Subject: Robotic massage chair for our home range

Hello,

We sell wellness furniture to private homes in North America, and want a reclining robotic massage chair under our own label. We expect 2,000 a year. Our customers use it daily, often at full weight, so it must carry a 136 kg sitter. People will also push themselves up with about 700 N on one armrest.

The massage should knead and tap, and work on the back and the seat at the same time. Together the massaged lengths should come to at least 900 mm of travel. At the back it should follow the body's shape through at least 60 mm of depth. We also want squeezing at the neck, shoulders, arms, hips, calves and feet, rolling at the calves and soles, and warmth at the neck, back, hands and calves. The leg rest should adapt to leg length by at least 150 mm.

Rooms are small. Upright, the chair may cover 1.9 x 0.95 m of floor. It should reach its weightless position with no more than 300 mm free behind it, and lie flat with no more than 550 mm. It has to go through a 32 inch (813 mm) clear doorway, with parts taken off if need be, and weigh less than 180 kg.

It runs from a 120 V, 60 Hz household outlet, rated 210 W, on our stock cord with an IEC 60320 C13 connector. The sitter needs controls at the armrests and a place to charge a phone without a cable.

Safety matters most to us. One press must stop everything, nobody may sink when the power fails, and a child or pet under the leg rest must not be crushed. We will have the chair certified to UL 1647.

Please send us your proposal.

Kind regards,
Product management, home wellness

---

**Where 136 kg goes**

I split the sitter into 40 kg on the back pad, 16 kg on the leg rest, 10 kg on each of four massage arms and 40 kg on the seat pad. The other load cases are 700 N on one armrest, and lifting everything from the lowest position.

**Two robots and a track that bends**

| Choice | Alternative | Why it loses |
|---|---|---|
| Two roller robots | One robot on a long track | It can't work back and seat together, and needs 23 s for 1,050 mm at 45 mm/s |
| Rails joined by hinged segments | One rigid curved rail | It fixes the hip at 112.5°, so the chair can't lie flat |
| Seat that glides forward as it tilts | Hip pivot fixed over the base | It needs about 430 mm behind the chair, against 300 allowed |

The upper robot travels 650 mm and the lower one 400 mm on the seat's straight. Between the rails lie five segments a side, each five rack teeth (31.4 mm) long. They hinge on the rack's pitch line, so the tooth spacing holds as the back opens by 53°.

The upper head swings 35° about its drive shaft. That lifts the middle of each ball pair by 70 mm.

**Getting away from the wall**

Two 235 mm swing links lift the seat's front, while two rollers at its rear run down a 15° slot. They use 217 of its 230 mm, and the seat tilts 29°. In the weightless position the hip has then moved 148 mm forward, which is what the fixed pivot lacks.

Tilt and recline can't both run to their ends together, or the back would meet the base. The controller keeps recline (in degrees) under 53 − 0.76 × the angle that the swing links have turned, read from potentiometers in the actuators.

**What each axis needs and gets**

Masses of the moving groups are estimates, to be weighed.

| Axis | Needs | Gets |
|---|---|---|
| Tilt | (136 + 163) kg × 9.81 × 0.197 m = 578 N m | 8 kN × 0.100 m = 800 N m |
| Recline | 40 kg at 0.40 m, 20 kg at 0.89 m, back itself 40 kg at 0.5 m: 528 N m | 6 kN × 0.114 m = 680 N m |
| Leg lift | 16 kg at 0.58 m, leg rest 26 kg at 0.45 m: 206 N m | 6 kN × 0.070 m = 420 N m |
| Leg extension | 28 kg lifted outright: 275 N | 1 kN |
| Robot travel | 28 kg lifted outright: 275 N | 0.95 × 8.1 N m / 0.020 m = 384 N |
| Depth | 196 N × 0.145 m = 28 N m, plus the head's own weight | 0.95 × 8.1 × 80/17 = 36 N m |
| Knead | 2 × 98 N × 16.5 mm side sweep = 3.2 N m | 7.2 N m |
| Tap | 132 N × 2.5 mm crank = 0.33 N m | 0.5 N m |
| Calf rollers | friction 0.3 × 157 N × 42 mm = 2.0 N m | 3.6 N m |
| Sole rollers | friction 0.3 × 157 N × 26 mm = 1.2 N m | 5.1 N m |

The posture actuators' 10 mm pins work in double shear: 8,000 / (2 × 78.5) = 51 MPa. Every drive but the tappers has a worm or screw that locks itself, so nobody should sink when the current stops; a test at 136 kg must show it.

**Steel inside the arms**

The arm's top is an ABS trough. Two 6 mm S355 brackets rise inside each side shell, pass through the inner wall and end in fingers that fill the trough. With 700 N at the arm's inner edge, and all of it on one bracket, its weakest section, 18.3 mm deep where the finger meets the upright, sees 700 × 103 / 335 = 215 MPa, against 355 MPa at yield. The notch at the 2 mm inner corner and the fatigue of daily use must still be worked out, and the radius enlarged if they ask for it.

**Cloth that has to give**

A coated polyester sling, clamped to rails on both seat plates, carries the seat load above the lower robot. The back's cloth has a pleat at each side, about 365 mm of cloth between bolsters 244 mm apart, so that the rollers can push forward. A strap down the middle lies on this cloth, and the screws of the upper robot's balls can touch it as the back reclines; its wear is to be tested, and the 38 mm strap made narrower if it frays. Loose folds at the hip feed out as the back reclines. Seat and back pads lie on hook tape and lift off for service.

**Making 2,000 a year**

| Pieces | Material | Process |
|---|---|---|
| Frames | S235; S355 for guide plates, swing tube, calf and shoulder plates, arm brackets | Laser cut or sawn, welded, powder coated |
| Guard hoops | S235 | Bent tube |
| Robot carriages | S235 sheet, 3 mm | Laser cut, bent, zinc plated |
| Shafts | Hardened shaft steel | Ground bar |
| Depth sectors and pinions | C45 | Laser cut or hobbed, teeth induction hardened |
| Travel pinions | Sintered steel | Pressed and sintered |
| Rails, segments, knead arms | PA6-GF30 | Injection moulded |
| Guide wheels, rollers, sole gears | Acetal | Injection moulded |
| Massage balls | Natural rubber | Moulded |
| Covers | ABS | Injection moulded; side panels, hood, calf caps, foot tub and silver trims painted |
| Pads | Foam | Moulded into their covers |
| 22 air cells | Coated fabric | Formed, welded round a nipple |
| Slings and cloths | Fabric | Die cut, sewn |
| Pulleys, screen stalk | Aluminium 6061-T6 | Turned |

Laser cutting needs no tool per plate, which suits this volume. The covers need solid screw bosses and hollow towers, which a formed sheet wouldn't give. Most of their walls get about 1° of draft, and 3° where the mould's halves shut on each other.

Actuators, gearmotors, pump, valves, supply, heaters, touchscreen and charger are bought.

**Power in turns, and one stop**

A sealed supply gives 24 V at 8.5 A and 5 V at 6 A. All loads together would draw well over 700 W by their name plates, so the controller runs them in turn, at up to an estimated 195 W.

The stop switch on the left arm lies in series with the coil of the relay that feeds drives, valves and heaters. Sensors keep their own supply. Four pinch strips and a toe mat on the leg rest make its actuator back off. The leg rest also comes down with the seat's front, driven by the 8 kN tilt actuator, which would press on if only the leg rest's own actuator backed off. So the same signal must stop the tilt and run it back up to where it started, which takes at most 578 of its 800 N m. The back must never recline further while the tilt comes down; then the recline limit leaves that way free: back up at 50°, it allows 53 − 0.76 × 50 = 15° of recline, and the weightless position uses 10°. Neither rule is in the model yet. Tilt can draw 3.75 A and leg lift, at its 6 kN limit, about 2.8 A, so their board's 5 A branch must be resized for both at once, and the other drives and heaters must pause meanwhile.

Leads and hoses climb beside the swing links and cross the knee in a slack bow. A rolling loop follows the foot box, and each robot trails a hanging loop. Each side shell parts at one plug for wires and air.

**Order of work**

1. Weld the base and fit supply, pump and boards; pin on the swing links.
2. Join seat frame, back frame and their two actuators on the bench, and set them on the links.
3. Fit base covers, hood and side shells.
4. Join the rails round both robots on the bench, and lower the track into the frame.
5. Hang the leg rest; fit head rim, cloths and pads.

**Against the brief**

| Target | Verdict |
|---|---|
| 136 kg sitter | The drives suffice, as worked above, if the upper head's own weight takes under 8 N m; frames and sling to be tested, also for a life of daily use |
| 700 N on one armrest | To be tested; the brackets' bending stress is 215 MPa without the notch, against 355 MPa at yield |
| Back and seat together, 900 mm travel | Met: 1,050 mm |
| 60 mm depth | Met: 70 mm at the middle of each ball pair |
| Squeezing, rolling, warmth | Provided at every place named; comfort to be tested |
| 150 mm leg adjustment | Met: 200 mm |
| 1.9 x 0.95 m floor | Met: about 1.70 x 0.83 m |
| 300 mm behind, weightless | Met as drawn: about 285 mm, and up to about 295 mm on the way if the back reclines before the seat tilts. A degree too much recline adds about 8 mm, so the seat must tilt first; to be measured |
| 550 mm behind, flat | Met: about 505 mm |
| 813 mm doorway | Met in width with the side shells off: about 776 mm; access to their screws to be tested |
| Under 180 kg | Met on paper: 148 kg specified, but 163 kg estimated from the parts, which leaves 17 kg; to be weighed, and the specified weight corrected |
| 120 V, 210 W, C13 cord | C14 inlet fitted; power to be tested |
| Arm controls, phone charging | Met: keys, dial and stop on the left; screen and charging pad on the right |
| Stop, power failure, pinching, UL 1647 | All to be tested, once a pinch signal reverses the tilt too |

Weak spots:

- The glide helps little when lying flat, so that position needs far more room than the weightless one.
- Each side shell hangs on three M8 screws with their heads inside the seat frame, under the track. This stays open: if no key reaches them in the finished chair, the joint must be redrawn, or the chair won't pass the door.
- Fully extended, the foot slides overlap their guides by only 85 mm. With 0.8 mm of play the heel can drop about 0.8 / 85 × 293 = 3 mm.

design.py (build123d, millimetres) builds the pieces and their assembly, and ends with product, the parts list, where each made piece names the folder of its shop programs. Its other words: bodies: what moves as one, the first standing still; joins: how the copies of a body hold; joints: a tree, each at 0 in the pose drawn; loops: pins that close a linkage; couples: gears, screws, belts and cables; cables: drawn only; order: each copy with the way it comes from, and how far; show: about six seconds of the product at work; slings: cloth or cord fast to two bodies; bends: pressed aside as the other moves; carries: the load of its use; yearly: how many are made in a year; spec: the ratings, loads, sizes and flows of such a product; drives: what moves each axis; tools: tool points with their payload. Part 1 of 6:

FILE: design.py
"""Reclining massage chair with two roller robots on a flexing track."""

import math
from collections import defaultdict
from contextlib import contextmanager
from functools import cache

from build123d import *


# ---- Axes. Places on the side of the chair are (y, z); y runs backward.
HIP = (255, 325)  # pivot of the back, and corner of the track's centre line
KNEE = (-420, 545)  # pivot of the leg rest
SEAT_SLOPE, BACK_SLOPE, SHIN_SLOPE = 8.5, 59, 76
SWING_FOOT, SWING_LENGTH, SWING_SLOPE = (-200, 90), 235, 33
GLIDE_START, GLIDE_SLOPE, GLIDE_LENGTH = (320, 275), 15, 230  # slot of the seat's rear rollers
SWING_RANGE, BACK_RANGE, LIFT_RANGE, FOOT_STROKE = 57, 53, 84, 200
UPPER_TRAVEL, DEPTH_RANGE = 650, 35
LOWER_TRAVEL = 400

SIDE = Location(Plane.YZ)  # a piece drawn in side view: its X is y, its Y is z, its Z is x
SEAT = Pos(0, *HIP) * Rot(-SEAT_SLOPE, 0, 0)  # Y along the track, Z toward the sitter
BACK = Pos(0, *HIP) * Rot(BACK_SLOPE, 0, 0)
REAR = BACK * Rot(0, 180, 0)
LEG = Pos(0, *KNEE) * Rot(SHIN_SLOPE, 0, 0)
FLIP = Rot(180, 0, 0)
BEND = BACK_SLOPE + SEAT_SLOPE
HANDS = (1, -1)  # the sitter's left, then right

# ---- Mouldings. An outline is a list of corners (u, v, radius).
WALL, BIG_WALL, DRAFT = 3, 4, 1
SHUT_OFF = 3  # the draft of an edge along which a mould's halves shut on each other
BOSS_D, PILOT_D, CLEAR_D = 8.4, 3.3, 4.6  # for tapping screws ST4.2
GLUE = 0.1
INSIDE_R, OUTSIDE_R, ROOT_R = 0.5, 1.5, 0.25  # of a corner between two walls, and at the root of a rib; in wall thicknesses
CREASE_R = 2.5  # inside a shallow crease
PIPING, SEAM_WIDE = 2, 3  # a pad's piped seam: half its height, and how far it stands out


def polar(at, length, angle):
    return at[0] + length * math.cos(math.radians(angle)), at[1] + length * math.sin(math.radians(angle))


def spot(frame, x=0, y=0, z=0):
    return tuple((frame * Pos(x, y, z)).position)


def both_sides(half):
    """A symmetric outline from its corners on the +u side."""
    return [*half, *((-u, *rest) for u, *rest in reversed(half) if u)]


def oblong(u0, v0, u1, v1, r=0):
    return [(u0, v0, r), (u1, v0, r), (u1, v1, r), (u0, v1, r)]


def around(at, size, r=0):
    return oblong(at[0] - size[0] / 2, at[1] - size[1] / 2, at[0] + size[0] / 2, at[1] + size[1] / 2, r)


# ---- Side shells, in side view
LEAF = [(-582, 72, 60), (-572, 200, 900), (-455, 520, 900), (-365, 690, 260), (-216, 764, 60), (-45, 772, 40), (226, 847, 500), (440, 884, 85), (490, 740, 600),
        (527, 590, 300), (522, 492, 50), (275, 222, 1200), (60, 112, 1200), (-220, 36, 900)]
LEAF_ROOT, LEAF_SLOPE = (-573, 110), 34
# Along the leaf: lower edge, lower crease, main crease, upper crease and upper edge, each as (across, x)
LEAF_ROWS = [(-50, (-135, 322), (-75, 336), (5, 352), (45, 349), (95, 338)),
             (100, (-210, 329), (-147, 349), (-12, 379), (42, 377), (170, 346)),
             (240, (-280, 334), (-205, 358), (-28, 397), (68, 395), (252, 348)),
             (380, (-340, 337), (-245, 370), (-37, 407), (120, 405), (328, 349)),
             (520, (-378, 341), (-262, 378), (-39, 412), (205, 408), (378, 349)),
             (660, (-398, 345), (-268, 382), (-38, 414), (256, 406), (378, 349)),
             (800, (-400, 349), (-269, 384), (-37, 414), (228, 406), (350, 361)),
             (960, (-385, 353), (-264, 385), (-33, 412), (172, 405), (305, 366)),
             (1130, (-355, 357), (-244, 384), (-24, 406), (108, 402), (245, 369)),
             (1300, (-310, 358), (-215, 376), (-10, 392), (30, 391), (170, 368))]
CARRIER_X, RECESS_X = 286, 352  # inner faces of the carrier and of its arm recess
RECESS_DRAFT, RECESS_FLARE = SHUT_OFF, 1.2  # the recess's sides lean, and widen its mouth
PANEL_GAP = 0.5  # between the side panel's edge and the carrier: the screws' seats close first
ARM_RECESS = [(-220, 1150), (-220, 738, 20), (-300, 660, 40), (-305, 570, 30), (200, 625, 100), (330, 612, 100), (640, 470), (640, 1150)]
CARRIER = [*LEAF[:5], (0, 855, 900), (208, 986, 10), (425, 950, 70), (476, 800, 300), *LEAF[9:]]
ARM_FIN = [(-196, 768, 1), (-47, 776, 40), (225, 851, 500), (405, 882, 60), (458, 850, 2), (425, 950, 70), (208, 986, 10), (0, 862, 900)]
FIN_THICK, FIN_TAPER = 34, [(-260, -18), (-196, -3), (-40, -37), (-260, -50)]
SIDE_TRIM = [(-62, 766, 1), (226, 845, 500), (438, 882, 83), (480, 765, 1), (430, 858, 75), (228, 823, 500), (20, 772, 300)]
TRIM_THICK, TOE_TRIM_THICK = 2.5, 3.5
INNER_PAD = [(-578, 76, 58), (-568, 200, 900), (-452, 518, 900), (-363, 687, 260), (-226, 754, 8), (-222, 738, 20), (-306, 662, 40), (-312, 564, 30),
             (-60, 590, 30), (-60, 520, 30), (-385, 500, 40), (-400, 62, 20)]
INNER_PAD_THICK = 12
PANEL_SCREWS = [(-470, 240, 361), (-330, 540, 375), (-100, 660, 382), (330, 780, 377), (360, 535, 365), (100, 400, 375),
                (-150, 232, 366)]  # (y, z, x of the seat)
PILOT_FLOOR = 2.8  # the wall left over a pilot hole, so that the boss leaves no sink
SHELL_POSTS, SHELL_POST_D, SHELL_PLATE_THICK = [(-270, 340), (-60, 310), (110, 300)], 20, 8
SHELL_PLATE = [(-295, 315, 12), (135, 275, 12), (135, 325, 12), (75, 360, 12), (95, 535, 12), (-285, 505, 12)]
SHELL_WINDOW = [(-245, 378, 12), (35, 342, 12), (35, 500, 12), (-245, 477, 12)]
SHELL_PLATE_SCREWS = [(-220, 352), (-130, 342), (-10, 328), (55, 335), (-265, 485), (-160, 499), (-50, 509), (55, 480)]
CARRIER_RIBS = [(-390, 180, 520), (-330, 160, 500), (180, 260, 595), (235, 300, 590), (290, 330, 585)]  # (y, from z, to z)
ARM_WAYS, ARM_WAY_D = [(62, 772), (-10, 440)], 22  # for cables and hoses
ARM = Pos(0, -216, 762) * Rot(17, 0, 0)  # top of the consoles: Y backward, Z up
CONSOLE = [(0, 0, 2), (342, 0, 14), (342, -44, 14), (0, -36, 2)]
CONSOLE_X, CONSOLE_SEAT, CONSOLE_SCREWS = 262, 280, [(40, -19), (310, -22)]
ARM_BRACKETS = {"Front": (12, 261), "Rear": (205, 305)}  # they carry the console: (along it, from its top down to the foot)
BRACKET_THICK, BRACKET_X, BRACKET_FOOT, FINGER_TIP = 6, (357, 381), 30, 272
FINGER_PLAY, SLOT_PLAY, LEDGE_PLAY = 0.5, 1.5, 1  # of a bracket in the console, and in the covers that it passes; of a ledge in the console
CONSOLE_LEDGES, LEDGE_DEEP = [(58, 196), (214, 292)], 6  # on the carrier, inside the console's open edges
KEY_PANEL, KEY_PANEL_HIGH = [(272, 14, 10), (350, 8, 4), (350, 330, 6), (272, 330, 16)], 8
KEY_X, KEY_START, KEY_PITCH, KEYS, KEY_SIZE = 308, 155, 29, 6, (40, 9, 3)
DIAL_Y, DIAL_D, DIAL_HIGH, KEY_BOARD_Y = 104, 48, 14, 230
STOP_Y, STOP_D, STOP_DEEP, PANEL_SEAM_Y = 28, 12, 16, 56
FINGER_CUP, FINGER_CUP_D, FINGER_CUP_DEEP = (-198, 622), 50, 16
CHARGER = oblong(-346, 150, -274, 322, 10)
STALK_AT, STALK_HIGH, STALK_FOOT, STALK_SCREW_PITCH = (-314, 100), 186, (52, 20), 32
ARM_CELL, ARM_CELL_THICK, QUILT_PITCH = oblong(0, -38, 375, 38, 26), 26, 48
ARM_CELL_X, ARM_CELL_DROP, ARM_CELL_LEAN = 292, 65.8, 46
ARM_CELL_SLOPE = math.degrees(math.atan2(CONSOLE[3][1] - CONSOLE[2][1], CONSOLE[2][0]))  # that of the console's underside
ARM_FLOOR, ARM_FLOOR_CELL = (ARM_RECESS[3][:2], ARM_RECESS[4][:2]), (32, 43)  # the recess's floor, and where its air cell starts
SCREEN_SIZE, SCREEN_TURN, SCREEN_LEAN, SCREEN_REACH, HOLDER_WIDE = (178, 130, 11), 26, 9, 19, 58  # an 8 inch screen
HOLDER_FLARE = 0.5  # at the lips' tips, so that their roots keep the wall

# ---- Hood: its plan at each height is (z, half width, rear y, fullness)
HOOD_ROWS = [(480, 364, 825, 3.5), (660, 378, 825, 3.5), (840, 383, 826, 3.5), (960, 378, 825, 3.2), (1080, 359, 818, 2.9), (1210, 330, 802, 2.6)]
HOOD_WIDEST, HOOD_SEAM = 470, 215
HOOD_SIDE = [(505, 964), (505, 830, 400), (556, 596, 400), (572, 500), (900, 500), (900, 1216), (560, 980, 60)]
HOOD_TRIM = [(507, 940, 40), (507, 830, 400), (552, 620, 1), (536, 830, 400), (545, 945, 70), (650, 1040, 1), (560, 977, 60)]
OPENING = both_sides([(334, -100), (328, 520, 900), (292, 740, 250), (190, 832, 250), (0, 842, 900)])  # for the rear cover, on the back
OPENING_Z, OPENING_BEVEL = -150, 15
RIM_PLAN = [(0, 830, 900), (195, 820, 260), (334, 708, 220), (384, 520, 700), (394, 296, 14), (284, 326, 6), (256, 620, 120), (170, 716, 120), (0, 724, 900)]
RIM_POCKETS = [(258, 925, 108), (110, 970, 108)]  # half width, end and height of the room for the track, and for the upper head's swing
RIM_CREST, RIM_SLOPE = (345, 1054), 24
RIM_LEVELS = [(-190, -3), (-145, -1), (-100, 1.5), (-60, 5), (-25, 13), (-8, 22), (0, 34)]
RIM_UNDERSIDE = [(250, 994), (505, 964, 60), (560, 980, 60), (900, 1216), (900, 700), (250, 700)]
SHOULDER_X = 312
SHOULDER = [(288, 1036, 12), (160, 966, 40), (140, 900, 40), (300, 702, 40), (545, 645, 30), (672, 840, 60), (692, 1040, 20), (545, 958, 60), (288, 982, 6)]
SHOULDER_WING = [(288, 1046, 14), (150, 975, 45), (132, 900, 40), (296, 696, 30), (496, 690, 20), (494, 958, 10), (288, 982, 8)]
SHOULDER_CELL = [(292, 1052, 18), (166, 925, 45), (270, 722, 22), (372, 912, 60)]
SHOULDER_CELL_THICK, WING_THICK = 36, 34
HOOD_SCREWS = [(565, 750, 352), (600, 870, 348), (668, 950, 330)]  # (y, z, x of the seat)
SHOULDER_RIBS = [(535, 670, 790), (548, 830, 940), (635, 810, 990)]
SHOULDER_WALL = oblong(508, 826, 511, 958)  # closes the gap under the hood panel's front edge
SHOULDER_GATE = (430, 770)  # on the free face below the shoulder plate
SHOULDER_POSTS = (550, 710)  # along the back
SHOULDER_PLATE = [(502, 790, 14), (530, 796, 14), (618, 950, 14), (598, 970, 14), (545, 945, 60), (245, 955, 25), (220, 880, 25), (300, 812, 40)]
TOP_SCREWS, TOP_SEAT = [(-150, 1017), (150, 1017)], 790
GRILLE = [(350, 1042, 10), (585, 1150, 25), (545, 1085, 40), (440, 1018, 10)]
GRILLE_HOLE, GRILLE_PITCH = 3, 9
SPEAKER_AT, SPEAKER_D, SPEAKER_X, SPEAKER_DEEP = (466, 1058), 40, 304, 18
FLAP_WIDE, FLAP_THICK = 260, 2
FLAP = [(481, 1151), (498, 1169, 40), (811, 1262, 16), (828, 1208, 100), (828, 1100)]
FLAP_WEIGHT, FLAP_WEIGHT_THICK = oblong(-FLAP_WIDE / 2, 1098, FLAP_WIDE / 2, 1190, 12), 12
FLAP_PLATE = oblong(-110, 1116, 110, 1172, 6)

# ---- Rear cover, on the back: (x, along the back)
REAR_COVER = both_sides([(246, 45, 20), (250, 256, 12), (312, 272, 16), (308, 520, 900), (274, 730, 230), (182, 814, 230), (0, 823, 900)])
REAR_ROWS = [(20, 150, 156), (130, 160, 176), (300, 163, 186), (520, 162, 188), (700, 156, 178), (850, 148, 158)]  # (along, depth at the edge, at the middle)
REAR_RIM = 144
HANDLE = both_sides([(0, 398, 900), (180, 412, 90), (215, 470, 40), (175, 516, 70), (0, 522, 900)])
HANDLE_FLOOR, HANDLE_SPLIT, HANDLE_SCREW_X, WELL_X = 150, 468, 147, 166
LABEL_AT, LABEL_RING = (0, 345), (28, 185, 188)  # the ring: its diameter, foot and top
LABEL = oblong(-42, LABEL_AT[1] - 19, 42, LABEL_AT[1] + 19, 2)
HOOPS, HOOP_DEPTH, HOOP_TUBE, HOOP_RADIUS = (270, 490, 760), 120, 20, 60
HOOP_FACE = HOOP_DEPTH + HOOP_TUBE / 2
SKIRT_HEM = [spot(BACK, 0, 44, -REAR_RIM)[1:], (*spot(BACK, 0, 44.4, -REAR_RIM - 12)[1:], 10)]
SKIRT, SKIRT_WIDE = [*SKIRT_HEM, (442, 246, 50), (438, 176, 12), (412, 168, 8), (409, 70, 8), (429, 70, 8), (430, 155.4, 6), (455, 151.2)], 480
WELT = [(0, 841, 900), (190, 831, 250), (291, 739, 250), (327, 520, 900), (331, 300, 5), (312, 300, 5), (308, 520, 900), (274, 730, 230), (182, 814, 230),
        (0, 823, 900)]

# ---- Upholstery, on the seat and on the back: (x, along the track)
BOLSTER_Z, CLOTH_Z, CLOTH_THICK = 51, 103, 1
PAD_Z, TAPE_X, TAPE_SIZE = CLOTH_Z + CLOTH_THICK, 190, (25, 400, 1)  # the pads lie on hook tape
SLING_THICK, SLING_ENDS, SLING_SCREWS = 1, (-598, -106), range(-578, -157, 84)  # the seat cloth, clamped to the frame on both sides
SLING_Z, SLING_TUBE, SLING_RAIL_ENDS = CLOTH_Z - SLING_THICK, 20, (SLING_ENDS[0], -138)
FOLD_ENDS, FOLD_PITCH, FOLD_RADIUS, FOLDS, HIP_LAPS = (-72, -122), 8, 3.4, 4, (-124, 145)  # the slack that the recline takes up
PLEAT_X, PLEAT_Z, BACK_CLOTH_ENDS = (118, 110), 70, (120, 900)  # the slack that the depth stroke takes up
BACK_BOLSTER = [(122, 80, 10), (282, 80, 10), (282, 350, 20), (308, 385, 20), (308, 640, 20), (254, 665, 20), (250, 900, 50), (122, 900, 10)]
SEAT_BOLSTER = oblong(122, -598, 222, -80, 10)
BACK_PAD = [(0, 884, 900), (238, 880, 70), (250, 690, 200), (256, 330, 200), (250, 118, 25), (66, 118, 25), (66, 640, 50), (0, 650, 200)]
BACK_PAD_THICK, LUMBAR_SEAM = 74, 262
BACK_PIPING = [(96, 266), (98, 560), (104, 600), (130, 632), (222, 690)]
SEAT_PAD = [(0, -650, 900), (268, -645, 45), (268, -128, 25), (66, -128, 25), (66, -330, 50), (0, -340, 200)]
SEAT_PAD_THICK = 50
SEAT_PIPING = [(92, -156), (92, -400), (112, -500), (232, -590)]
HEATER_SIZES = {"Back": (70, 260), "Neck": (60, 160), "Calf": (70, 120), "Hand": (44, 120)}  # each lies right under the leather
BACK_HEATER, NECK_HEATER, CALF_HEATER_Y, HEATER_THICK, LEAD_WAY_D = (165, 418), (0, 705), -224, 1, 8
BACK_PANEL, PILLOW_PANEL = oblong(-61, -146, 61, 146, 10), oblong(-35, -96, 35, 96, 10)
PILLOW = both_sides([(0, 562, 200), (115, 588, 120), (180, 700, 90), (156, 862, 36), (0, 852, 900)])
PILLOW_THICK = 52
NECK_CELL = [(36, 600, 14), (120, 615, 70), (178, 690, 50), (160, 765, 25), (40, 738, 16)]
NECK_CELL_THICK = 30
HIP_CELL = [(128, 508, 12), (140, 676, 16), (-205, 650, 60), (-285, 570, 14)]
HIP_CELL_THICK, HIP_CELL_FAN, HIP_CELL_GAP = 30, 5, 24.8
CLOTH_WIDE, HIP_CLOTH_WIDE, FRONT_CLOTH_WIDE, STRAP_WIDE = 300, 500, 448, 38
HEAD_CLOTH_ENDS, HEAD_CLOTH_FOLD = (886, 124), 908  # where it starts on the back, how far it runs on from its fold, and the fold
HEAD_CLOTH = both_sides([(256, -60), (256, 26, 10), (180, 115, 120), (0, HEAD_CLOTH_ENDS[1], 900)])  # from the fold; its edge lies on a ledge in the hood's rim
FRONT_CLOTH, FRONT_CLOTH_HEM = [(-580, CLOTH_Z + CLOTH_THICK / 2), (-612, CLOTH_Z + CLOTH_THICK / 2, 10), (-626, 30, 30), (-626, -84, 8)], (318, 296)

# ---- Calf unit, on the shin: (Y up the shin, Z forward)
CALF_TRAY = oblong(-250, -290, 250, 22, 14)
CALF_BACK, CALF_FLOOR = -42, 37
CALF_WALL = [(24, 37, 2), (54, 56, 30), (50, 150, 90), (-40, 190, 160), (-292, 194, 45), (-288, 37, 2)]
CALF_CELL = [(36, 38, 10), (66, 92, 40), (36, 178, 90), (-60, 208, 200), (-296, 212, 60), (-290, 38, 10)]
CALF_CAP, CAP_CREASE = [(20, 42, 14), (40, 64, 26), (30, 140, 70), (-45, 176, 140), (-280, 182, 22), (-274, 46, 14)], (-265, 168, -22)
CALF_WALL_X, CALF_WALL_THICK, DIVIDER_THICK, CALF_CELL_THICK = 232, 36, 76, 44
CALF_FIN, FIN_RECESS = [(-50, 24, 10), (-70, 140, 20), (-230, 140, 20), (-250, 29, 10)], 10  # the knee plate's reach into the wall
CALF_SCREWS = [(x, y) for x in (-120, 120) for y in (-15, -262)]
CALF_LINING, LINING_THICK = oblong(82, -288, 170, -162, 8), 10
CALF_CLOTH, SLIP_WIDE = [(-286, 48.5), (-165, 48.5, 30), (-140, 51.6, 30), (-92, 51.6, 40), (-64, 37.5, 10), (-32, 37.5)], 86
CALF_WINDOW, CALF_LEAD_Y, CALF_STRIP_Z = (72, 74), -156, 27
CALF_CELL_X = ((DIVIDER_THICK + CALF_CELL_THICK) / 2, CALF_WALL_X - (CALF_WALL_THICK + CALF_CELL_THICK) / 2)
KNEE_ROLL, KNEE_ROLL_THICK = oblong(82, -30, 170, 22, 14), 30

# ---- Foot box
FOOT_PLAN = both_sides([(253, -452, 20), (253, -700, 500), (208, -846, 120), (0, -862, 1500)])
FOOT_LEVELS = [(36, 22), (43, 13), (58, 5), (80, 2), (240, 0)]
TRIM_LINE = [(-400, 204), (-665, 220, 130), (-785, 112, 110), (-900, 104)]
TRIM_HIGH = 27
FOOT_ROWS = [(-445, 262, 238), (-540, 262, 254), (-620, 262, 264), (-700, 260, 246), (-755, 256, 200), (-800, 246, 152), (-835, 226, 122),
             (-870, 190, 100)]  # (y, half width, top)
FOOT_WELL = [(52, -814, 36), (190, -808, 36), (204, -700, 200), (204, -534, 12), (52, -534, 12)]
FOOT_CELL = [(-562, 127, 8), (-552, 258, 30), (-700, 280, 110), (-786, 185, 90), (-792, 127, 8)]
FOOT_CELL_THICK, FOOT_CELL_X, SOLE_Z, HEEL_Y = 30, (64, 192), 122, -540
SOLE_PAD = [(54, -812, 34), (186, -806, 34), (200, -700, 200), (200, -536, 10), (54, -536, 10)]
HEEL_PAD, HEEL_THICK = oblong(56, 127, 200, 248, 14), 18
FOOT_WHEEL, FOOT_WHEEL_D = (-715, 54), 76
TOE_SENSOR_Y, TOE_SENSOR_SIZE = -773, (280, 90, 2)
DECK_Z, DECK_WINDOW, DECK_POSTS, DECK_POST_D = 106, (72, 47), [(x, y) for x in (70, 185) for y in (-748, -552)], 12  # the plate under each sole
SOLE_CLOTH = [(-804, 106.5), (-786, 106.5, 20), (-760, 116.5, 20), (-568, 116.5, 20), (-550, 106.5, 10), (-538, 106.5)]

# ---- Air cells: (outline, thickness, width of the swell, (u, v, angle) of the mouth)
CELLS = {"Arm": (ARM_CELL, ARM_CELL_THICK, 9, (381, 0, 0)), "Neck": (NECK_CELL, NECK_CELL_THICK, 20, (180, 690, 0)),
         "Shoulder": (SHOULDER_CELL, SHOULDER_CELL_THICK, 34, (370, 912, 0)), "Hip": (HIP_CELL, HIP_CELL_THICK, 24, (146, 560, 0)),
         "Calf": (CALF_CELL, CALF_CELL_THICK, 40, (-180, 30, -90)), "Foot": (FOOT_CELL, FOOT_CELL_THICK, 26, (-578, 119, -90))}
SKIN, NECK_LONG, TAB_WIDE, HOSE_D, NIPPLE_TIP, MOUTH_WAY_D = 1, 30, 14, 6, 12, 17

# ---- Base covers
BASE_SEAM, FIN_X = 262, 282
# Side trim: (y, outer x, height of its shoulder, height at the seam)
BASE_ROWS = [(-336, 318, 28, 42), (-230, 328, 29, 44), (-20, 335, 64, 84), (220, 336, 113, 152), (400, 333, 126, 165), (540, 324, 112, 140),
             (652, 308, 94, 108)]
BASE_LOW, BASE_WALL = 16, 3.5
BASE_END = [(612, 0), (650, 96, 8), (640, 400), (-400, 400), (-400, 0)]
BASE_FIN = [(378, 100), (360, 326, 14), (250, 322, 60), (10, 250, 40), (-70, 70)]
BASE_SCOOP, SCOOP_X = [(590, 86, 14), (420, 104, 200), (250, 70, 14), (330, 44, 30), (582, 50, 14)], 312
BASE_TOP = [(420, 16), (617, 16), (651, 104, 10), (540, 141, 300), (420, 160)]
TRIM_SCREWS, STAY_Y = [(60, 170), (200, 190), (330, 200)], 530
COVER_SCREW, COVER_NOTCH = (243, 28), (16, 36)  # (x, z) of the base cover's screws; width and top of the notches that they lie in
POWER_PANEL, POWER_Z = (146, 42), 56
CASTER_X, CASTER_D = 195, 50

# ---- Frames: all
PLATE, SHEET, TUBE, TUBE_WALL = 5, 3, 40, 2
PIVOT_D, PIN_D, BUSH_D, BUSH_GAP, FORK = 12, 10, 14, 1.5, 21
PIVOT_BOSS_D, PIVOT_BOSS_LONG, PIVOT_HOLE, SWING_THICK = 24, 12, 18, 8  # a welded boss holds each main pivot's pin square
LUG_REACH, SHORT_LUG_REACH = 30, 20
BASE_X, BASE_Z, BASE_ENDS, BASE_CROSSES = 235, 40, (-310, 560), (-290, 190, 540)
GUIDE_X = BASE_X + TUBE / 2
GUIDE_PLATE = [(-40, 22, 5), (368, 22, 5), (352, 314, 14), (250, 312, 60), (20, 240, 40), (-40, 100, 60)]
GUIDE_ROLLER_D = 32  # bearing 6201
COVER_SEAT, STAY_HALF = 124, 12
TRAY, TRAY_TOP, TRAY_THICK = oblong(-215, 210, 215, 520), 26, 4
FEET_Y, CASTER_Y = -280, BASE_ENDS[1] + LUG_REACH
TUBE_X, TUBE_Z, TUBE_THIN, TUBE_START = 215, 28, 20, 145  # the 40 x 20 tubes that carry the rails
SEAT_PLATE_X = TUBE_X + TUBE_THIN / 2
INNER_X, OUTER_X = SEAT_PLATE_X - BUSH_GAP - PLATE, SEAT_PLATE_X + PLATE + BUSH_GAP  # plates that turn inside and outside the seat plates
SEAT_PLATE = [(-447, 548, 20), (-366, 400, 40), (-362, 285, 15), (-110, 218, 40), (-3, 190, 22), (70, 220, 20), (346, 246, 24), (346, 300, 24), (272, 352, 30),
              *((*spot(SEAT, 0, along, z)[1:], 15) for along, z in ((-100, 47), (-128, SLING_Z - 2), (-652, SLING_Z - 2))), (-412, 574, 20)]
SLING_X = SEAT_PLATE_X + PLATE + SLING_TUBE / 2
SHELL_PLUG_AT, SHELL_PLUG_HOLE, SHELL_PLUG_ENDS = (15, 305), (54, 18), (-17, 15)
SEAT_WINDOWS = [[(-240, 290, 10), (-120, 256, 10), (-90, 345, 10), (-235, 368, 10)]]
SEAT_CROSSES = [(-330, 308), (-78, 250), (40, 250)]
SWING_TOP = polar(SWING_FOOT, SWING_LENGTH, SWING_SLOPE)
SWING_TUBE_AT, FOOT_TUBE = 85, 30
SHELF_X, SHELF_SCREW_X, SEAT_SHELF, BACK_SHELF = (122, 224), 219, (-598, -80), (110, 860)  # the plates under the bolsters
SEAT_SHELF_SCREWS, BACK_SHELF_SCREWS = range(-582, -161, 70), range(170, 843, 112)
BACK_PLATE = [(-24, 22, 20), (50, 22, 10), (70, 8, 10), (250, 8, 2), (250, -25, 20), (36, -128, 20), (24, -151, 10), (-32, -151, 15)]
BACK_CROSS = (-5, -125)
HOOD_BAR = (630, 1002, 1032)  # where its legs end, and its lower and upper edge
CRANK_X, CRANK_ARM, CRANK_LEVER = -60, (140, 274), (80, 324)  # the lift arm: (length, angle)
CRANK_AT = (SEAT_CROSSES[0][0], SEAT_CROSSES[0][1] - TUBE / 2 - LUG_REACH)
LINK_ALONG, LINK_TUBE = -170, 20
KNEE_PLATE = [(20, 22, 18), *CALF_FIN, (-285, 30, 10), (-285, CALF_BACK - PLATE, 2), (14, CALF_BACK - PLATE, 2)]
CALF_PLATE = oblong(-INNER_X, -285, INNER_X, 14)
SLIDE_X, SLIDE_D, SLEEVE_D, SLIDE_ENDS, SLEEVE_ENDS, GLIDE_LONG = 190, 20, 32, (-440, 0), (-285, 14), (40, 45)
SLEEVE_BORE, SLEEVE_SEAT, SPIGOT_D, BUSH_SCREW, SLIDE_PLAY = 26, 27, 16, 20, 0.8
MAST_X, MAST_TOP, MAST_Z = 24, -170, (-38, -14)  # carries the foot box's leads and hoses up to their rolling loop
SLIDE_Z = CALF_BACK + SLEEVE_D / 2
SOLE_TRAY_X, SOLE_TRAY_Y, SOLE_TRAY_Z = 205, (-756, -478), (39, 116)
SOLE_SHAFTS, SOLE_SHAFT_Z, SOLE_MODULE, SOLE_TEETH, SOLE_GEAR_X = (-728, -662, -596), 88, 1.5, 44, 45
HEEL_STRIP_Z = 190
TUB_SCREWS, TUB_WAY = [(x, y) for x in (-130, 130) for y in (-520, -695)], (218, -600)
CALF_SHAFT, ROLLER_X, ROLLER_WIDE, JOURNAL_D = (-110, 9), 126, 64, 10
SOLE_STAR, CALF_STAR = ((18, 6), (33.5, 8)), ((29, 8), (52, 12))  # (radius, rounding) of a roller's valleys and lobes; rounded, the lobes reach 26 and 42
CROSS_PIN_D, ROLLER_PIN, GEAR_PIN, ROLLER_HUB, GEAR_HUB = 3, 7, -6, 12, 11
CALF_MOTOR_X, SOLE_MOTOR_X = 30, -22
# Linear actuators: (shortest length, stroke, tube, rod, motor)
BIG_ACTUATOR, SMALL_ACTUATOR = (286, 155, 36, 20, 44), (410, FOOT_STROKE, 28, 18, 32)

# ---- Track: all
MODULE, PINION_TEETH, WHEEL_D, WHEELBASE = 2, 20, 32, 110
TOOTH, PITCH_Z = math.pi * MODULE, -MODULE * PINION_TEETH / 2
SEAT_RAIL, BACK_RAIL, SEGMENT, SEGMENTS = 84 * TOOTH, 126 * TOOTH, 5 * TOOTH, 5
KINK = BEND / SEGMENTS
RAIL_START = SEGMENT * math.tan(math.radians(BEND / 2)) / math.sin(math.radians(KINK / 2)) / 2 + PITCH_Z * math.tan(math.radians(BEND / 2))
RACK_X, STEP_X, WEB_X, RAIL_X = 173, 184, 202, TUBE_X - TUBE_THIN / 2
SIDE_PLAY, SCREW_FLOAT = 1.5, 1.5  # of a robot between its rails, and of a rail along its screws; each way
PINION_WIDE, WHEEL_WIDE = 9, 16
KNUCKLE_D, KNUCKLE_R, KNUCKLE_SLIP, LUG_END = 7.4, 7, (5, 0.5), 17
SEAT_RAIL_SCREWS, BACK_RAIL_SCREWS = (20, 250, 350, 440), (85, 230, 380, 690, 770)
UPPER_AT, LOWER_AT = RAIL_START + 72 * TOOTH, -RAIL_START - SEAT_RAIL + 10 * TOOTH  # where the drive shafts stand

# ---- Roller robots, from the drive shaft: (along the track, toward the sitter)
SHAFT_D, FLAT_DEEP, SEAT_D, FLANGE_THICK = 12, 1, 20.99, 1.1  # the N7 seat and the flange of a bearing F6801
STOUT_D, STOUT_BUSH_D = 14, 16  # the drive and depth shafts, which carry the upper head at the middle of their span, and their bushes' seats
CIRCLIPS = {12: (11.5, 1, 14.9), 25: (23.9, 1.2, 28.8)}  # DIN 471: (groove, thickness, outside)
DRIVE_PIN = (4, 20)  # the spring pin through every hub that a gearmotor drives
CARRIAGE_X, CHEEK_X, ARM_X = 150, 22, 70
BOX, BOX_WIDE, WORM_OFFSET, MOTOR_D, MOTOR_LONG = 24, 44, 29, 42, 80  # worm gearmotors
BOX_SCREWS, OUTPUT_PIN = [(16, 16), (-16, -16), (16, -16)], BOX_WIDE + 7
KNEAD, KNEAD_SKEW, KNEAD_THROW = (75, 0), 7, 4
TAP, TAP_THROW, TAP_MOTOR, TAP_PULLEYS, TAP_END = (135, -48), 2.5, (190, -45), (42, 14), 52
BELT_SIZE, BELT_X = (12, 1.2), -3  # (width, thickness), and its middle
LINK_EYES = ((12, 17), (17, 22))  # the tap link's (ball, eye) at the arm and at the crank
TAIL_SLEEVE, TAIL_WASHER = (4.3, 7, 16), (4.3, 9, 0.8)  # (bore, outside, length); the link's bolt clamps steel on steel
ARM_TAIL, ARM_TIP, ARM_PEG, ARM_THICK = (0, -52), (70, 48), (54, 37), 11.8  # from the hub
ARM_SEAT = (36.95, 3.5)  # bored after moulding: its diameter, and its shoulder
ARM_KEEPERS = [polar((0, 0), 21.5, 120 * k) for k in range(3)]  # screws whose washers keep the arm's bearing in
PEG_D, ROCKER_THICK, BALL_BUSH = 8, 6, (8, 10, 24)
BALL_D, BALL_WIDE, BALL_SPREAD, BALL_RISE, ROCK_RANGE = 50, 22, 45, 23, 10
SECTOR_TEETH, DEPTH_TEETH, DEPTH_ANGLE = 80, 17, 193.5
DEPTH = polar((0, 0), MODULE * (SECTOR_TEETH + DEPTH_TEETH) / 2, DEPTH_ANGLE)
BAR_D, BAR_HALF, STOP_RADIUS = 16, CARRIAGE_X - 0.1, 52
LOWER_BAR, UPPER_BAR = (145, -8), polar((0, 0), STOP_RADIUS, DEPTH_ANGLE)  # one carries the lower head under its balls, one ends the upper head's swing
UPPER_CARRIAGE, LOWER_CARRIAGE = (-124, 136, -80, 24), (-32, 190, BOX, -78)  # (from, to, the floor's inner face, the walls' edge)
ROBOT_BOARD, HALL_AT, WHEEL_X = (76, -45), (0, -38), WEB_X - SIDE_PLAY - WHEEL_WIDE / 2
HALL_SIZE, HALL_SCREWS, MAGNET_X = (20, 12, 32), (-6, 6), 181

# ---- Electrics: all
DRIVE_BOARD, MAIN_BOARD, KEY_BOARD, BOARD_THICK, BOARD_GAP, BOARD_EDGE = (104, 56), (130, 90), (56, 170), 1.6, 5, 4.5
SUPPLY_AT, SUPPLY_SIZE = (-100, 452), (215, 115, 30)
PUMP_AT, PUMP_SIZE = (-110, 300), (150, 90, 70)
MAIN_BOARD_AT, BASE_BOARD_AT, LEG_BOARD_AT = (115, 440), (115, 290), (125, -200)
DRIVE_PLUGS = {"bus": (-29, -21), "sensors": (32, -23), **{k + 1: (20 * k - 30, 22) for k in range(4)}}
MAIN_PLUGS = {"supply": (-44, 38), "keys": (-22, 38), "screen": (0, 38), "speakers": (22, 38), "charger": (38, 38), "heaters": (-14, -18),
              **{name: (22 * k - 42, -37) for k, name in enumerate(("base", "upper", "lower", "leg"))},
              "stop": (48, -23), **{f"valves {k + 1}": (48, 25 - 16 * k) for k in range(3)}}
KEY_PLUGS = {"bus": (-3, -58), "dial": (12, 78)}
VALVE_SIZE, VALVE_INLET = (110, 30, 26), (35, -8)
POWER_Y = 612
INLET_X, SWITCH_X, FUSE_X, EARTH_AT, VALVE_X = -34, 5, 42, (25, 505), 150
LID_SCREW, LID_PLAY, MAINS_WAY, EARTH_WAY, CALF_WAY = (585, 66), 0.3, (12, 68.5), (30, 68.5), (100, -50)
GLAND_Y, GLAND_Z = 24, 16
RELIEF_X, RELIEF_SIZE, RELIEF_SCREWS = 145, (140, 40, 4), (-66, 66)
# Blind threads: (size, depth, drilled depth)
STUD_THREAD, POST_THREAD, STUB_THREAD, FOOT_THREAD, DECK_THREAD = (10, 18.5, 22), (8, 16, 21), (6, 12, 16), (5, 14.5, 16.5), (4, 9, 12)
CRANK_THREAD, CRANK_DRILLED, HUB_PIN, PINION_PIN = 11, 14, 11, 12
THREAD_PITCH = {3: 0.5, 4: 0.7, 5: 0.8, 6: 1, 8: 1.25, 10: 1.5}


# ---- Drawing helpers


def outline(corners, z=0, inset=0):
    """The closed wire through rounded corners at height z, drawn in by inset. A radius that finds no room shrinks."""
    if sum(a[0] * b[1] - b[0] * a[1] for a, b in zip(corners, [*corners[1:], corners[0]])) < 0:
        corners = corners[::-1]
    count, points = len(corners), [Vector(c[0], c[1], z) for c in corners]
    ways = [(points[(k + 1) % count] - points[k]).normalized() for k in range(count)]
    turns = [math.atan2(ways[k - 1].cross(ways[k]).Z, ways[k - 1].dot(ways[k])) for k in range(count)]
    tans = [abs(math.tan(t / 2)) for t in turns]

    def fitted(places, radii):
        room = [0.97 * (places[(k + 1) % count] - places[k]).length / max(radii[k] * tans[k] + radii[(k + 1) % count] * tans[(k + 1) % count], 1e-9)
                for k in range(count)]
        return [r * min(1, room[k - 1], room[k]) for k, r in enumerate(radii)]

    radii = fitted(points, [c[2] if len(c) > 2 else 0 for c in corners])
    points = [p + Vector(0, 0, 1).cross(ways[k - 1] + ways[k]) * (inset / (1 + math.cos(turns[k]))) for k, p in enumerate(points)]
    radii = fitted(points, [r and max(r - math.copysign(1, t) * inset, r / 4) for r, t in zip(radii, turns)])
    ends = [(p - ways[k - 1] * (radii[k] * tans[k]), p + ways[k] * (radii[k] * tans[k])) for k, p in enumerate(points)]
    edges = []
    for k, (start, end) in enumerate(ends):
        if radii[k]:
            edges.append(Edge.make_tangent_arc(start, ways[k - 1], end))
        edges.append(Edge.make_line(end, ends[(k + 1) % count][0]))
    return Wire(edges)


def stack(corners, levels, ruled=False):
    """A loft through one outline at levels (z, inset)."""
    return Solid.make_loft([outline(corners, z, inset) for z, inset in levels], ruled)


def prism(corners, z0, z1, inset=0, draft=0):
    """An outline from z0 to z1, narrowing toward z1 by its draft."""
    if draft:
        return stack(corners, [(z0, inset), (z1, inset + abs(z1 - z0) * math.tan(math.radians(draft)))], True)
    return Solid.extrude(Face(outline(corners, z0, inset)), (0, 0, z1 - z0))


def across(corners, x0=-500, x1=500, inset=0):
    """A side-view outline (y, z) drawn out along x."""
    return prism(corners, x0, x1, inset).moved(SIDE)


def block(x0, y0, z0, x1, y1, z1):
    return Solid.make_box(abs(x1 - x0), abs(y1 - y0), abs(z1 - z0), Plane((min(x0, x1), min(y0, y1), min(z0, z1))))


def peg(at, d, z0, z1, draft=0):
    """A round of diameter d at z0 that narrows toward z1."""
    plane = Plane((*at, z0), z_dir=(0, 0, z1 - z0))
    if draft:
        return Solid.make_cone(d / 2, d / 2 - abs(z1 - z0) * math.tan(math.radians(draft)), abs(z1 - z0), plane)
    return Solid.make_cylinder(d / 2, abs(z1 - z0), plane)


def rod(start, end, d):
    way = Vector(end) - Vector(start)
    return Solid.make_cylinder(d / 2, way.length, Plane(start, z_dir=way))


def turned(profile):
    """A body of revolution about z from corners (radius, z)."""
    return Solid.revolve(Face(outline(profile)).rotate(Axis.X, 90), 360, Axis.Z)


def dome(corners, high, edge, base=PIPING, seam=SEAM_WIDE):
    """One face of a pad. It rises from the seam and rounds over within edge: a plain round, or a fuller swell if edge is wider than it is high."""
    if edge < high:
        face = prism(corners, base, base + high, seam)
        return face.fillet(edge, face.faces().sort_by(Axis.Z)[-1].edges())
    return stack(corners, [(base + high * rise, seam + edge * drawn_in) for rise, drawn_in in ((0, 0), (0.4, 0.12), (0.75, 0.38), (0.94, 0.7), (1, 1))])


def pad(corners, thick, edge, flat=False):
    """A padded cover with a piped seam round z = 0. A flat one has its back at -PIPING."""
    face = dome(corners, (thick - 2 * PIPING) / (1 if flat else 2), edge)
    return prism(corners, -PIPING, PIPING).fuse(face, *([] if flat else [face.mirror(Plane.XY)]))


def bosses(places, wall_face):
    """Screw bosses along z from their seats (u, v, z) into the wall, each with its pilot hole cored down to the wall."""
    inside, within = wall_face
    return [peg(at[:2], BOSS_D, at[2], at[2] + 40, -0.5).intersect(within).solid().cut(peg(at[:2], PILOT_D, at[2], at[2] + 40, 0.5).intersect(inside).solid())
            for at in places]


def tower(at, foot, top, inset=0):
    """A hollow cone that carries a screw's seat from the wall at foot to the height top."""
    high = abs(top - foot) - inset
    return peg(at[:2], 17 - 2 * inset + 2 * (high + 1) * math.tan(math.radians(4)), foot - math.copysign(1, top - foot),
               foot + math.copysign(high, top - foot), 4)


def edges_at(shape, z):
    return shape.edges().filter_by(lambda edge: all(abs((edge @ t).Z - z) < 1e-3 for t in (0, 0.5, 1)))


def roots(shape, z):
    """The wires round all that stands on the widest flat face at that height, the longest last."""
    face = shape.faces().filter_by(Plane.XY).filter_by(lambda face: abs(face.center().Z - z) < 1e-3).sort_by(SortBy.AREA)[-1]
    return ShapeList(face.inner_wires()).sort_by(SortBy.LENGTH)


def other_hand(shape, about=Plane.XY):
    with BuildPart() as part:
        add(shape)
        mirror(about=about, mode=Mode.REPLACE)
    return part.part


# ---- Side shells


def joined_up(half):
    """A symmetric U from one half that starts and ends on the middle line."""
    return [*half, *((-u, *rest) for u, *rest in reversed(half[1:-1]))]


@cache
def leaf_crown(inset=0):
    """All that lies inboard of the side panel's creased face."""
    sections = []
    for along, *row in LEAF_ROWS:
        points = [Vector(along, v, x - inset) for v, x in row]
        facets = [Edge.make_three_point_arc(a, (a + b) / 2 + Vector(0, 0, (b - a).length / 90), b) for a, b in zip(points, points[1:])]
        frame = [points[-1], Vector(along, 460, 250 - inset), Vector(along, -460, 250 - inset), points[0]]
        sections.append(Wire([*facets, *(Edge.make_line(a, b) for a, b in zip(frame, frame[1:]))]))
    return Solid.make_loft(sections).moved(Pos(*LEAF_ROOT) * Rot(0, 0, LEAF_SLOPE))


@cache
def leaf(inset=0):
    return leaf_crown(inset).intersect(prism(LEAF, 275 - inset, 425, inset, DRAFT)).solid()


@cache
def inboard(depth=0):
    """All that lies inboard of the carrier's face, or of a face that much further out."""
    face, back = CARRIER_X + depth, RECESS_X + depth
    body = block(-700, -50, 200, 700, 1200, face).fuse(prism(ARM_RECESS, CARRIER_X - 5, back, -depth - RECESS_FLARE, RECESS_DRAFT))
    body = body.fillet(INSIDE_R * BIG_WALL + depth, edges_at(body, back))
    mouth = body.faces().filter_by(Plane.XY).sort_by(Axis.Z)[1].inner_wires()[0]
    return body.fillet(OUTSIDE_R * BIG_WALL - depth, mouth.edges())


@cache
def make_left_side_panel():
    with BuildPart() as part:
        add(leaf())
        add(leaf(BIG_WALL), mode=Mode.SUBTRACT)
        add(inboard(BIG_WALL + PANEL_GAP), mode=Mode.SUBTRACT)
        add([peg(at[:2], BOSS_D, at[2], at[2] + 40, -0.5).intersect(leaf_crown(BIG_WALL / 3)).solid() for at in PANEL_SCREWS])
        add([peg(at[:2], PILOT_D, at[2], at[2] + 40, 0.5).intersect(leaf_crown(PILOT_FLOOR)).solid() for at in PANEL_SCREWS], mode=Mode.SUBTRACT)
        add(bracket_notch(), mode=Mode.SUBTRACT)
    return part.part


@cache
def make_left_side_trim():
    with BuildPart() as part:
        add(prism(SIDE_TRIM, 340, 425))
        add(leaf_crown(-GLUE - TRIM_THICK), mode=Mode.INTERSECT)
        add(leaf_crown(-GLUE), mode=Mode.SUBTRACT)
    return part.part


def on_arm(corners):
    """Places along the console, in side view."""
    return [(*spot(ARM, 0, c[0], c[1])[1:], *c[2:]) for c in corners]


def carrier_towers(inset=0):
    return [tower(at, RECESS_X + 1 if at[1] > 600 else CARRIER_X + 1, at[2], inset) for at in PANEL_SCREWS]


def console_towers(inset=0):
    return [tower(at, RECESS_X + BIG_WALL - 1 + inset / 3, CONSOLE_SEAT, inset) for at in on_arm(CONSOLE_SCREWS)]


def console_room(along, play):
    """The heights of the console's hollow at its open side: its top and its bottom."""
    return -WALL - play, CONSOLE[3][1] + WALL + play - along * math.tan(math.radians(ARM_CELL_SLOPE))


def console_ledges():
    ribs = []
    for ends in CONSOLE_LEDGES:
        for k, inward in enumerate((-WALL, WALL)):
            edge = [(along, console_room(along, LEDGE_PLAY)[k], 1) for along in ends]
            ribs.append(prism(on_arm(edge + [(along, z + inward, r) for along, z, r in reversed(edge)]), RECESS_X + 1, RECESS_X - LEDGE_DEEP, draft=DRAFT))
    return ribs


def bracket_way(along, top, bottom):
    """The room round an arm bracket, in side view."""
    half = BRACKET_THICK / 2 + SLOT_PLAY
    return on_arm(oblong(along - half, bottom, along + half, top, 1))


def bracket_slots():
    return [prism(bracket_way(along, *console_room(along, FINGER_PLAY - SLOT_PLAY)), RECESS_X + BIG_WALL + 1, RECESS_X - 1, draft=-SHUT_OFF)
            for along, _ in ARM_BRACKETS.values()]


def bracket_notch():
    """The rear bracket rises through the side panel's rim into the arm fin, which covers it."""
    return prism(bracket_way(ARM_BRACKETS["Rear"][0], -2 * WALL, -60), BRACKET_X[1] + SLOT_PLAY, RECESS_X, draft=-SHUT_OFF)


def fin_pocket():
    return bracket_notch().moved(Pos(0, 0, -RECESS_X - BIG_WALL))

def finger_cup(inset=0):
    """The round hollow at the front of the arm recess."""
    bottom = RECESS_X + FINGER_CUP_DEEP + BIG_WALL - inset
    cup = peg(FINGER_CUP, FINGER_CUP_D + 2 * (BIG_WALL - inset), RECESS_X + 1 - inset / 2, bottom, 5)
    return cup.fillet(OUTSIDE_R * BIG_WALL - inset, edges_at(cup, bottom))


@cache
def make_left_side_carrier():
    floor = CARRIER_X + BIG_WALL
    with BuildPart() as part:
        add(inboard(BIG_WALL))
        add([*carrier_towers(), finger_cup()])
        add([prism(oblong(y - 1.2, low, y + 1.2, high), floor - 1, floor + 10, draft=0.5) for y, low, high in CARRIER_RIBS])
        fillet([*roots(part.part, floor)[:-1].edges(), *roots(part.part, RECESS_X + BIG_WALL).edges()], ROOT_R * BIG_WALL)
        add([inboard(), finger_cup(BIG_WALL), *(t.moved(Pos(0, 0, -0.5)) for t in carrier_towers(WALL))], mode=Mode.SUBTRACT)
        add([*console_towers(), *console_ledges()])
        fillet(roots(part.part, RECESS_X).edges(), ROOT_R * BIG_WALL)
        add([*console_towers(WALL), *bracket_slots()], mode=Mode.SUBTRACT)
        add(prism(CARRIER, 270, 400, 0, -0.5), mode=Mode.INTERSECT)
        add([peg(at[:2], CLEAR_D, 270, 400) for at in PANEL_SCREWS + on_arm(CONSOLE_SCREWS)], mode=Mode.SUBTRACT)
        add([peg(at, 5.8, 270, 370) for at in SHELL_PLATE_SCREWS] + [peg(at, SHELL_POST_D + 1, 270, 370) for at in SHELL_POSTS], mode=Mode.SUBTRACT)
        add([peg(at, ARM_WAY_D, 270, 370) for at in ARM_WAYS], mode=Mode.SUBTRACT)
    return part.part


@cache
def make_left_arm_fin():
    """The padded fin that rises above the side panel."""
    with BuildPart() as part:
        add(stack(ARM_FIN, [(0, 0), (FIN_THICK - 14, 0.5), (FIN_THICK - 5, 2), (FIN_THICK, 6)], ruled=True))
        add([prism(FIN_TAPER, 700, 1100).moved(Rot(-90, 0, 0)), fin_pocket()], mode=Mode.SUBTRACT)
    return part.part


@cache
def make_inner_pad():
    with BuildPart() as part:
        add(pad(INNER_PAD, INNER_PAD_THICK, 3))
    return part.part


def console_body(inset=0):
    return stack(CONSOLE, [(0 - inset, inset), (RECESS_X - CONSOLE_X - 8, inset + 1), (RECESS_X - CONSOLE_X - 2 - inset / 2, inset + 3),
                           (RECESS_X - CONSOLE_X - inset, inset + 8)], ruled=True)


def console(holes):
    """The arm's top: a trough that opens toward the carrier, with drilled holes (start, end, diameter)."""
    deep, r = RECESS_X - CONSOLE_X, 5
    coved = [(deep - WALL - r + r * math.sin(t), WALL + 1 + r - r * math.cos(t)) for t in map(math.radians, (0, 30, 60, 90))]
    with BuildPart() as part:
        add(console_body())
        add([stack(CONSOLE, [(-WALL, WALL), coved[0]], ruled=True), stack(CONSOLE, coved)], mode=Mode.SUBTRACT)
        add([peg(at, BOSS_D, RECESS_X - CONSOLE_SEAT, deep - 1, -0.5) for at in CONSOLE_SCREWS])
        add([peg(at, PILOT_D, RECESS_X - CONSOLE_SEAT, deep - WALL, 0.5) for at in CONSOLE_SCREWS], mode=Mode.SUBTRACT)
        for start, end, d in holes:
            add(rod(start, end, d), mode=Mode.SUBTRACT)
    return part.part


def console_hole(x, along, d, top=True):
    return (along, 2 if top else -50, RECESS_X - abs(x)), (along, -8 if top else -30, RECESS_X - abs(x)), d


CONSOLE_WAY = console_hole(338, 275, 14, False)
KEY_SOCKETS = [(KEY_X + 3 + u, KEY_BOARD_Y - v) for u, v in KEY_PLUGS.values()]
LEFT_CONSOLE_HOLES = [CONSOLE_WAY, *(console_hole(*at, 16) for at in (*KEY_SOCKETS, (KEY_X, DIAL_Y), (KEY_X, STOP_Y)))]
STALK_SCREWS = [(STALK_AT[0] + hand * STALK_SCREW_PITCH / 2, STALK_AT[1]) for hand in HANDS]
RIGHT_CONSOLE_HOLES = [CONSOLE_WAY, console_hole(KEY_X, 280, 10), console_hole(STALK_AT[0] + 30, STALK_AT[1] + 30, 8),
                       *(console_hole(*at, d, d < 6) for at in STALK_SCREWS for d in (5.5, 12))]


@cache
def make_left_console():
    return other_hand(console(LEFT_CONSOLE_HOLES))


@cache
def make_right_console():
    return console(RIGHT_CONSOLE_HOLES)


# ---- Hood and rear cover


@cache
def hood_body(inset=0):
    """The hood's outside, or a face that far inside it: an upright U that a shallow bevel closes toward the rear cover."""
    sections = []
    for z, half, rear, full in HOOD_ROWS:
        quarter = [(half - inset, HOOD_WIDEST - 80),
                   *(((half - inset) * math.cos(t) ** (2 / full), HOOD_WIDEST + (rear - inset - HOOD_WIDEST) * math.sin(t) ** (2 / full))
                     for t in map(math.radians, (3, 11, 24, 45, 66, 80)))]
        points = [Vector(x, y, z) for x, y in both_sides([*quarter, (0, rear - inset)])]
        sections.append(Wire([Edge.make_spline(points), Edge.make_line(points[-1], points[0])]))
    rise = math.tan(math.radians(OPENING_BEVEL))
    bevel = stack(OPENING, [(OPENING_Z + inset - 20 * rise, 20), (OPENING_Z + inset + 150 * rise, -150), (600, -420)], ruled=True)
    return Solid.make_loft(sections).intersect(bevel.moved(BACK)).solid()


def hood_opening():
    return prism(OPENING, OPENING_Z - 20, OPENING_Z + 12).moved(BACK)


@cache
def hood_shell():
    return hood_body().cut(hood_body(WALL)).cut(hood_opening())


@cache
def make_left_hood_panel():
    with BuildPart() as part:
        add(hood_shell().moved(SIDE.inverse()))
        add(prism(HOOD_SIDE, HOOD_SEAM + 0.3, 400), mode=Mode.INTERSECT)
        add(bosses(HOOD_SCREWS, [hood_body(inset).moved(SIDE.inverse()) for inset in (WALL - 0.5, WALL / 3)]))
    return part.part


@cache
def make_left_hood_trim():
    with BuildPart() as part:
        add(prism(HOOD_TRIM, 330, 400))
        add(hood_body(-GLUE - TRIM_THICK).moved(SIDE.inverse()), mode=Mode.INTERSECT)
        add(hood_body(-GLUE).moved(SIDE.inverse()), mode=Mode.SUBTRACT)
    return part.part


@cache
def make_hood_centre():
    with BuildPart() as part:
        add(hood_shell())
        add(across(HOOD_SIDE, -HOOD_SEAM, HOOD_SEAM), mode=Mode.INTERSECT)
        stood = [hood_body(inset).moved(Rot(90, 0, 0)) for inset in (WALL - 0.5, WALL / 3)]
        add([boss.moved(Rot(-90, 0, 0)) for boss in bosses([(x, -z, TOP_SEAT) for x, z in TOP_SCREWS], stood)])
    return part.part


@cache
def rim_body(inset=0):
    """The padded U round the head; its crest lies in a plane that rises toward the rear."""
    rise = math.tan(math.radians(RIM_SLOPE))
    plan = [(x, (y - RIM_CREST[0]) * math.hypot(1, rise), r) for x, y, r in joined_up(RIM_PLAN)]
    return Solid.make_loft([outline(plan, 0, drawn_in + inset).moved(Pos(0, RIM_CREST[0], RIM_CREST[1] + z) * Rot(RIM_SLOPE, 0, 0))
                            for z, drawn_in in RIM_LEVELS])


def under_rim():
    return [across(RIM_UNDERSIDE), *(block(-half, 600, -60, half, end, high).moved(BACK) for half, end, high in RIM_POCKETS)]


def cloth_ledge():
    """The room over the step in the rim's inner wall, on which the head cloth's edge is glued."""
    floor = BACK * Pos(0, *HEAD_FOLD) * Rot(HEAD_SLOPE, 0, 0) * Pos(0, 0, -CLOTH_THICK / 2)
    return Solid.make_loft([outline(HEAD_CLOTH, 0, -wider).moved(Pos(0, 0, up) * floor) for up, wider in ((0, 0.5), (40, 3))])


def speaker_room():
    return rod((230, *SPEAKER_AT), (SPEAKER_X, *SPEAKER_AT), SPEAKER_D)


@cache
def make_left_hood_rim():
    """One half of the rim; the pillow's flap covers the seam between the two."""
    with BuildPart() as part:
        add(rim_body())
        add([*under_rim(), block(-500, 200, 700, 0, 900, 1400), speaker_room(), cloth_ledge()], mode=Mode.SUBTRACT)
    return part.part


def grille_holes():
    field = Face(outline(GRILLE, 0, 6))
    places = [polar((SPEAKER_AT[0] + GRILLE_PITCH * i, SPEAKER_AT[1]), GRILLE_PITCH * j, 60) for i in range(-14, 14) for j in range(-5, 12)]
    return [peg(at, GRILLE_HOLE, 240, 310) for at in places if field.is_inside(at)]


@cache
def make_left_speaker_grille():
    with BuildPart() as part:
        add(prism(GRILLE, 240, 310))
        add(rim_body(-GLUE - WALL).moved(SIDE.inverse()), mode=Mode.INTERSECT)
        add(rim_body(-GLUE).moved(SIDE.inverse()), mode=Mode.SUBTRACT)
        add(grille_holes(), mode=Mode.SUBTRACT)
    return part.part


@cache
def make_left_shoulder_carrier():
    posts = [spot(BACK, 0, along, TUBE_Z)[1:] for along in SHOULDER_POSTS]
    with BuildPart() as part:
        add(prism(SHOULDER, SHOULDER_X, SHOULDER_X + WALL))
        add([prism(oblong(y - 1, low, y + 1, high), SHOULDER_X + 1, SHOULDER_X + 12, draft=0.5) for y, low, high in SHOULDER_RIBS])
        add(prism(SHOULDER_WALL, SHOULDER_X + 1, 380, draft=0.5).intersect(hood_body(WALL + 0.5).moved(SIDE.inverse())).solid())
        add([tower(at, SHOULDER_X + 2, at[2]) for at in HOOD_SCREWS])
        fillet(roots(part.part, SHOULDER_X + WALL).edges(), ROOT_R * WALL)
        add([tower(at, SHOULDER_X, at[2], WALL) for at in HOOD_SCREWS], mode=Mode.SUBTRACT)
        add([peg(at[:2], CLEAR_D, SHOULDER_X, 400) for at in HOOD_SCREWS], mode=Mode.SUBTRACT)
        add([peg(at, 9, SHOULDER_X, 400) for at in posts], mode=Mode.SUBTRACT)
    return part.part


@cache
def rear_crown(inset=0):
    sections = []
    for along, edge, middle in REAR_ROWS:
        arc = [Vector(-340, along, edge - inset), Vector(0, along, middle - inset), Vector(340, along, edge - inset)]
        frame = [arc[2], Vector(340, along, 90 - inset), Vector(-340, along, 90 - inset), arc[0]]
        sections.append(Wire([Edge.make_three_point_arc(*arc), *(Edge.make_line(a, b) for a, b in zip(frame, frame[1:]))]))
    return Solid.make_loft(sections)


@cache
def rear_body(inset=0):
    """The rear cover as a solid, with its handle recess and rounded corners."""
    body = rear_crown(inset).intersect(prism(REAR_COVER, REAR_RIM - inset, 200, inset, 2)).solid()
    recess = prism(HANDLE, 200, HANDLE_FLOOR - inset, -inset, 7.5)
    body = body.cut(recess.fillet(INSIDE_R * WALL + inset, edges_at(recess, HANDLE_FLOOR - inset)))
    crown = body.faces().filter_by(GeomType.BSPLINE).sort_by(SortBy.AREA)[-1]
    return body.fillet(OUTSIDE_R * WALL - inset, crown.edges())


REAR_WELLS = [(hand * WELL_X, HOOPS[0]) for hand in HANDS]
HANDLE_SCREWS = [(hand * HANDLE_SCREW_X, HOOPS[1]) for hand in HANDS]


@cache
def make_rear_cover():
    with BuildPart() as part:
        add(rear_body())
        add(rear_body(WALL), mode=Mode.SUBTRACT)
        add([tower(at, 190, HOOP_FACE).intersect(rear_crown(WALL / 3)).solid() for at in REAR_WELLS])
        add([tower(at, 190, HOOP_FACE, WALL) for at in REAR_WELLS], mode=Mode.SUBTRACT)
        add([peg(at, 10, HANDLE_FLOOR - 1, HOOP_FACE, DRAFT) for at in HANDLE_SCREWS])
        add([peg(at, CLEAR_D + 0.4, 120, 200, -0.5) for at in HANDLE_SCREWS] + [peg(at, CLEAR_D, 120, 150) for at in REAR_WELLS], mode=Mode.SUBTRACT)
        add(prism(LABEL, 170, 200).cut(rear_crown(0.6)), mode=Mode.SUBTRACT)
        d, foot, top = LABEL_RING
        add([peg(LABEL_AT, d, foot, top, 10).cut(peg(LABEL_AT, d - 7, top, foot, 10)), peg(LABEL_AT, d / 3, foot, top, 10)])
    return part.part


@cache
def handle_body(inset=0):
    grip = prism(HANDLE, HANDLE_FLOOR - inset, 178 - inset, 8 + inset,
                 DRAFT).intersect(prism(oblong(-260, HANDLE_SPLIT + inset, 260, 600), 140, 190, draft=DRAFT)).solid()
    return grip.fuse(prism(oblong(-88, 432, 88, 490, 8), HANDLE_FLOOR - inset, 170 - inset, inset, 3))


@cache
def make_handle():
    hollow = handle_body(WALL)
    _, tab, grip = hollow.faces().filter_by(Plane.XY).sort_by(Axis.Z)
    with BuildPart() as part:
        add(handle_body())
        add(hollow.fillet(INSIDE_R * WALL, [*grip.edges(), *tab.edges().sort_by(Axis.Y)[:-1]]), mode=Mode.SUBTRACT)
        add([tower(at, 176, HANDLE_FLOOR) for at in HANDLE_SCREWS])
        add([tower(at, 178, HANDLE_FLOOR, WALL) for at in HANDLE_SCREWS], mode=Mode.SUBTRACT)
        add([peg(at, CLEAR_D, 140, 180) for at in HANDLE_SCREWS], mode=Mode.SUBTRACT)
    return part.part


@cache
def make_welt():
    with BuildPart() as part:
        add(stack(joined_up(WELT), [(-PIPING, 0), (PIPING, 0.5), (7, 3), (10, 6)], ruled=True))
    return part.part
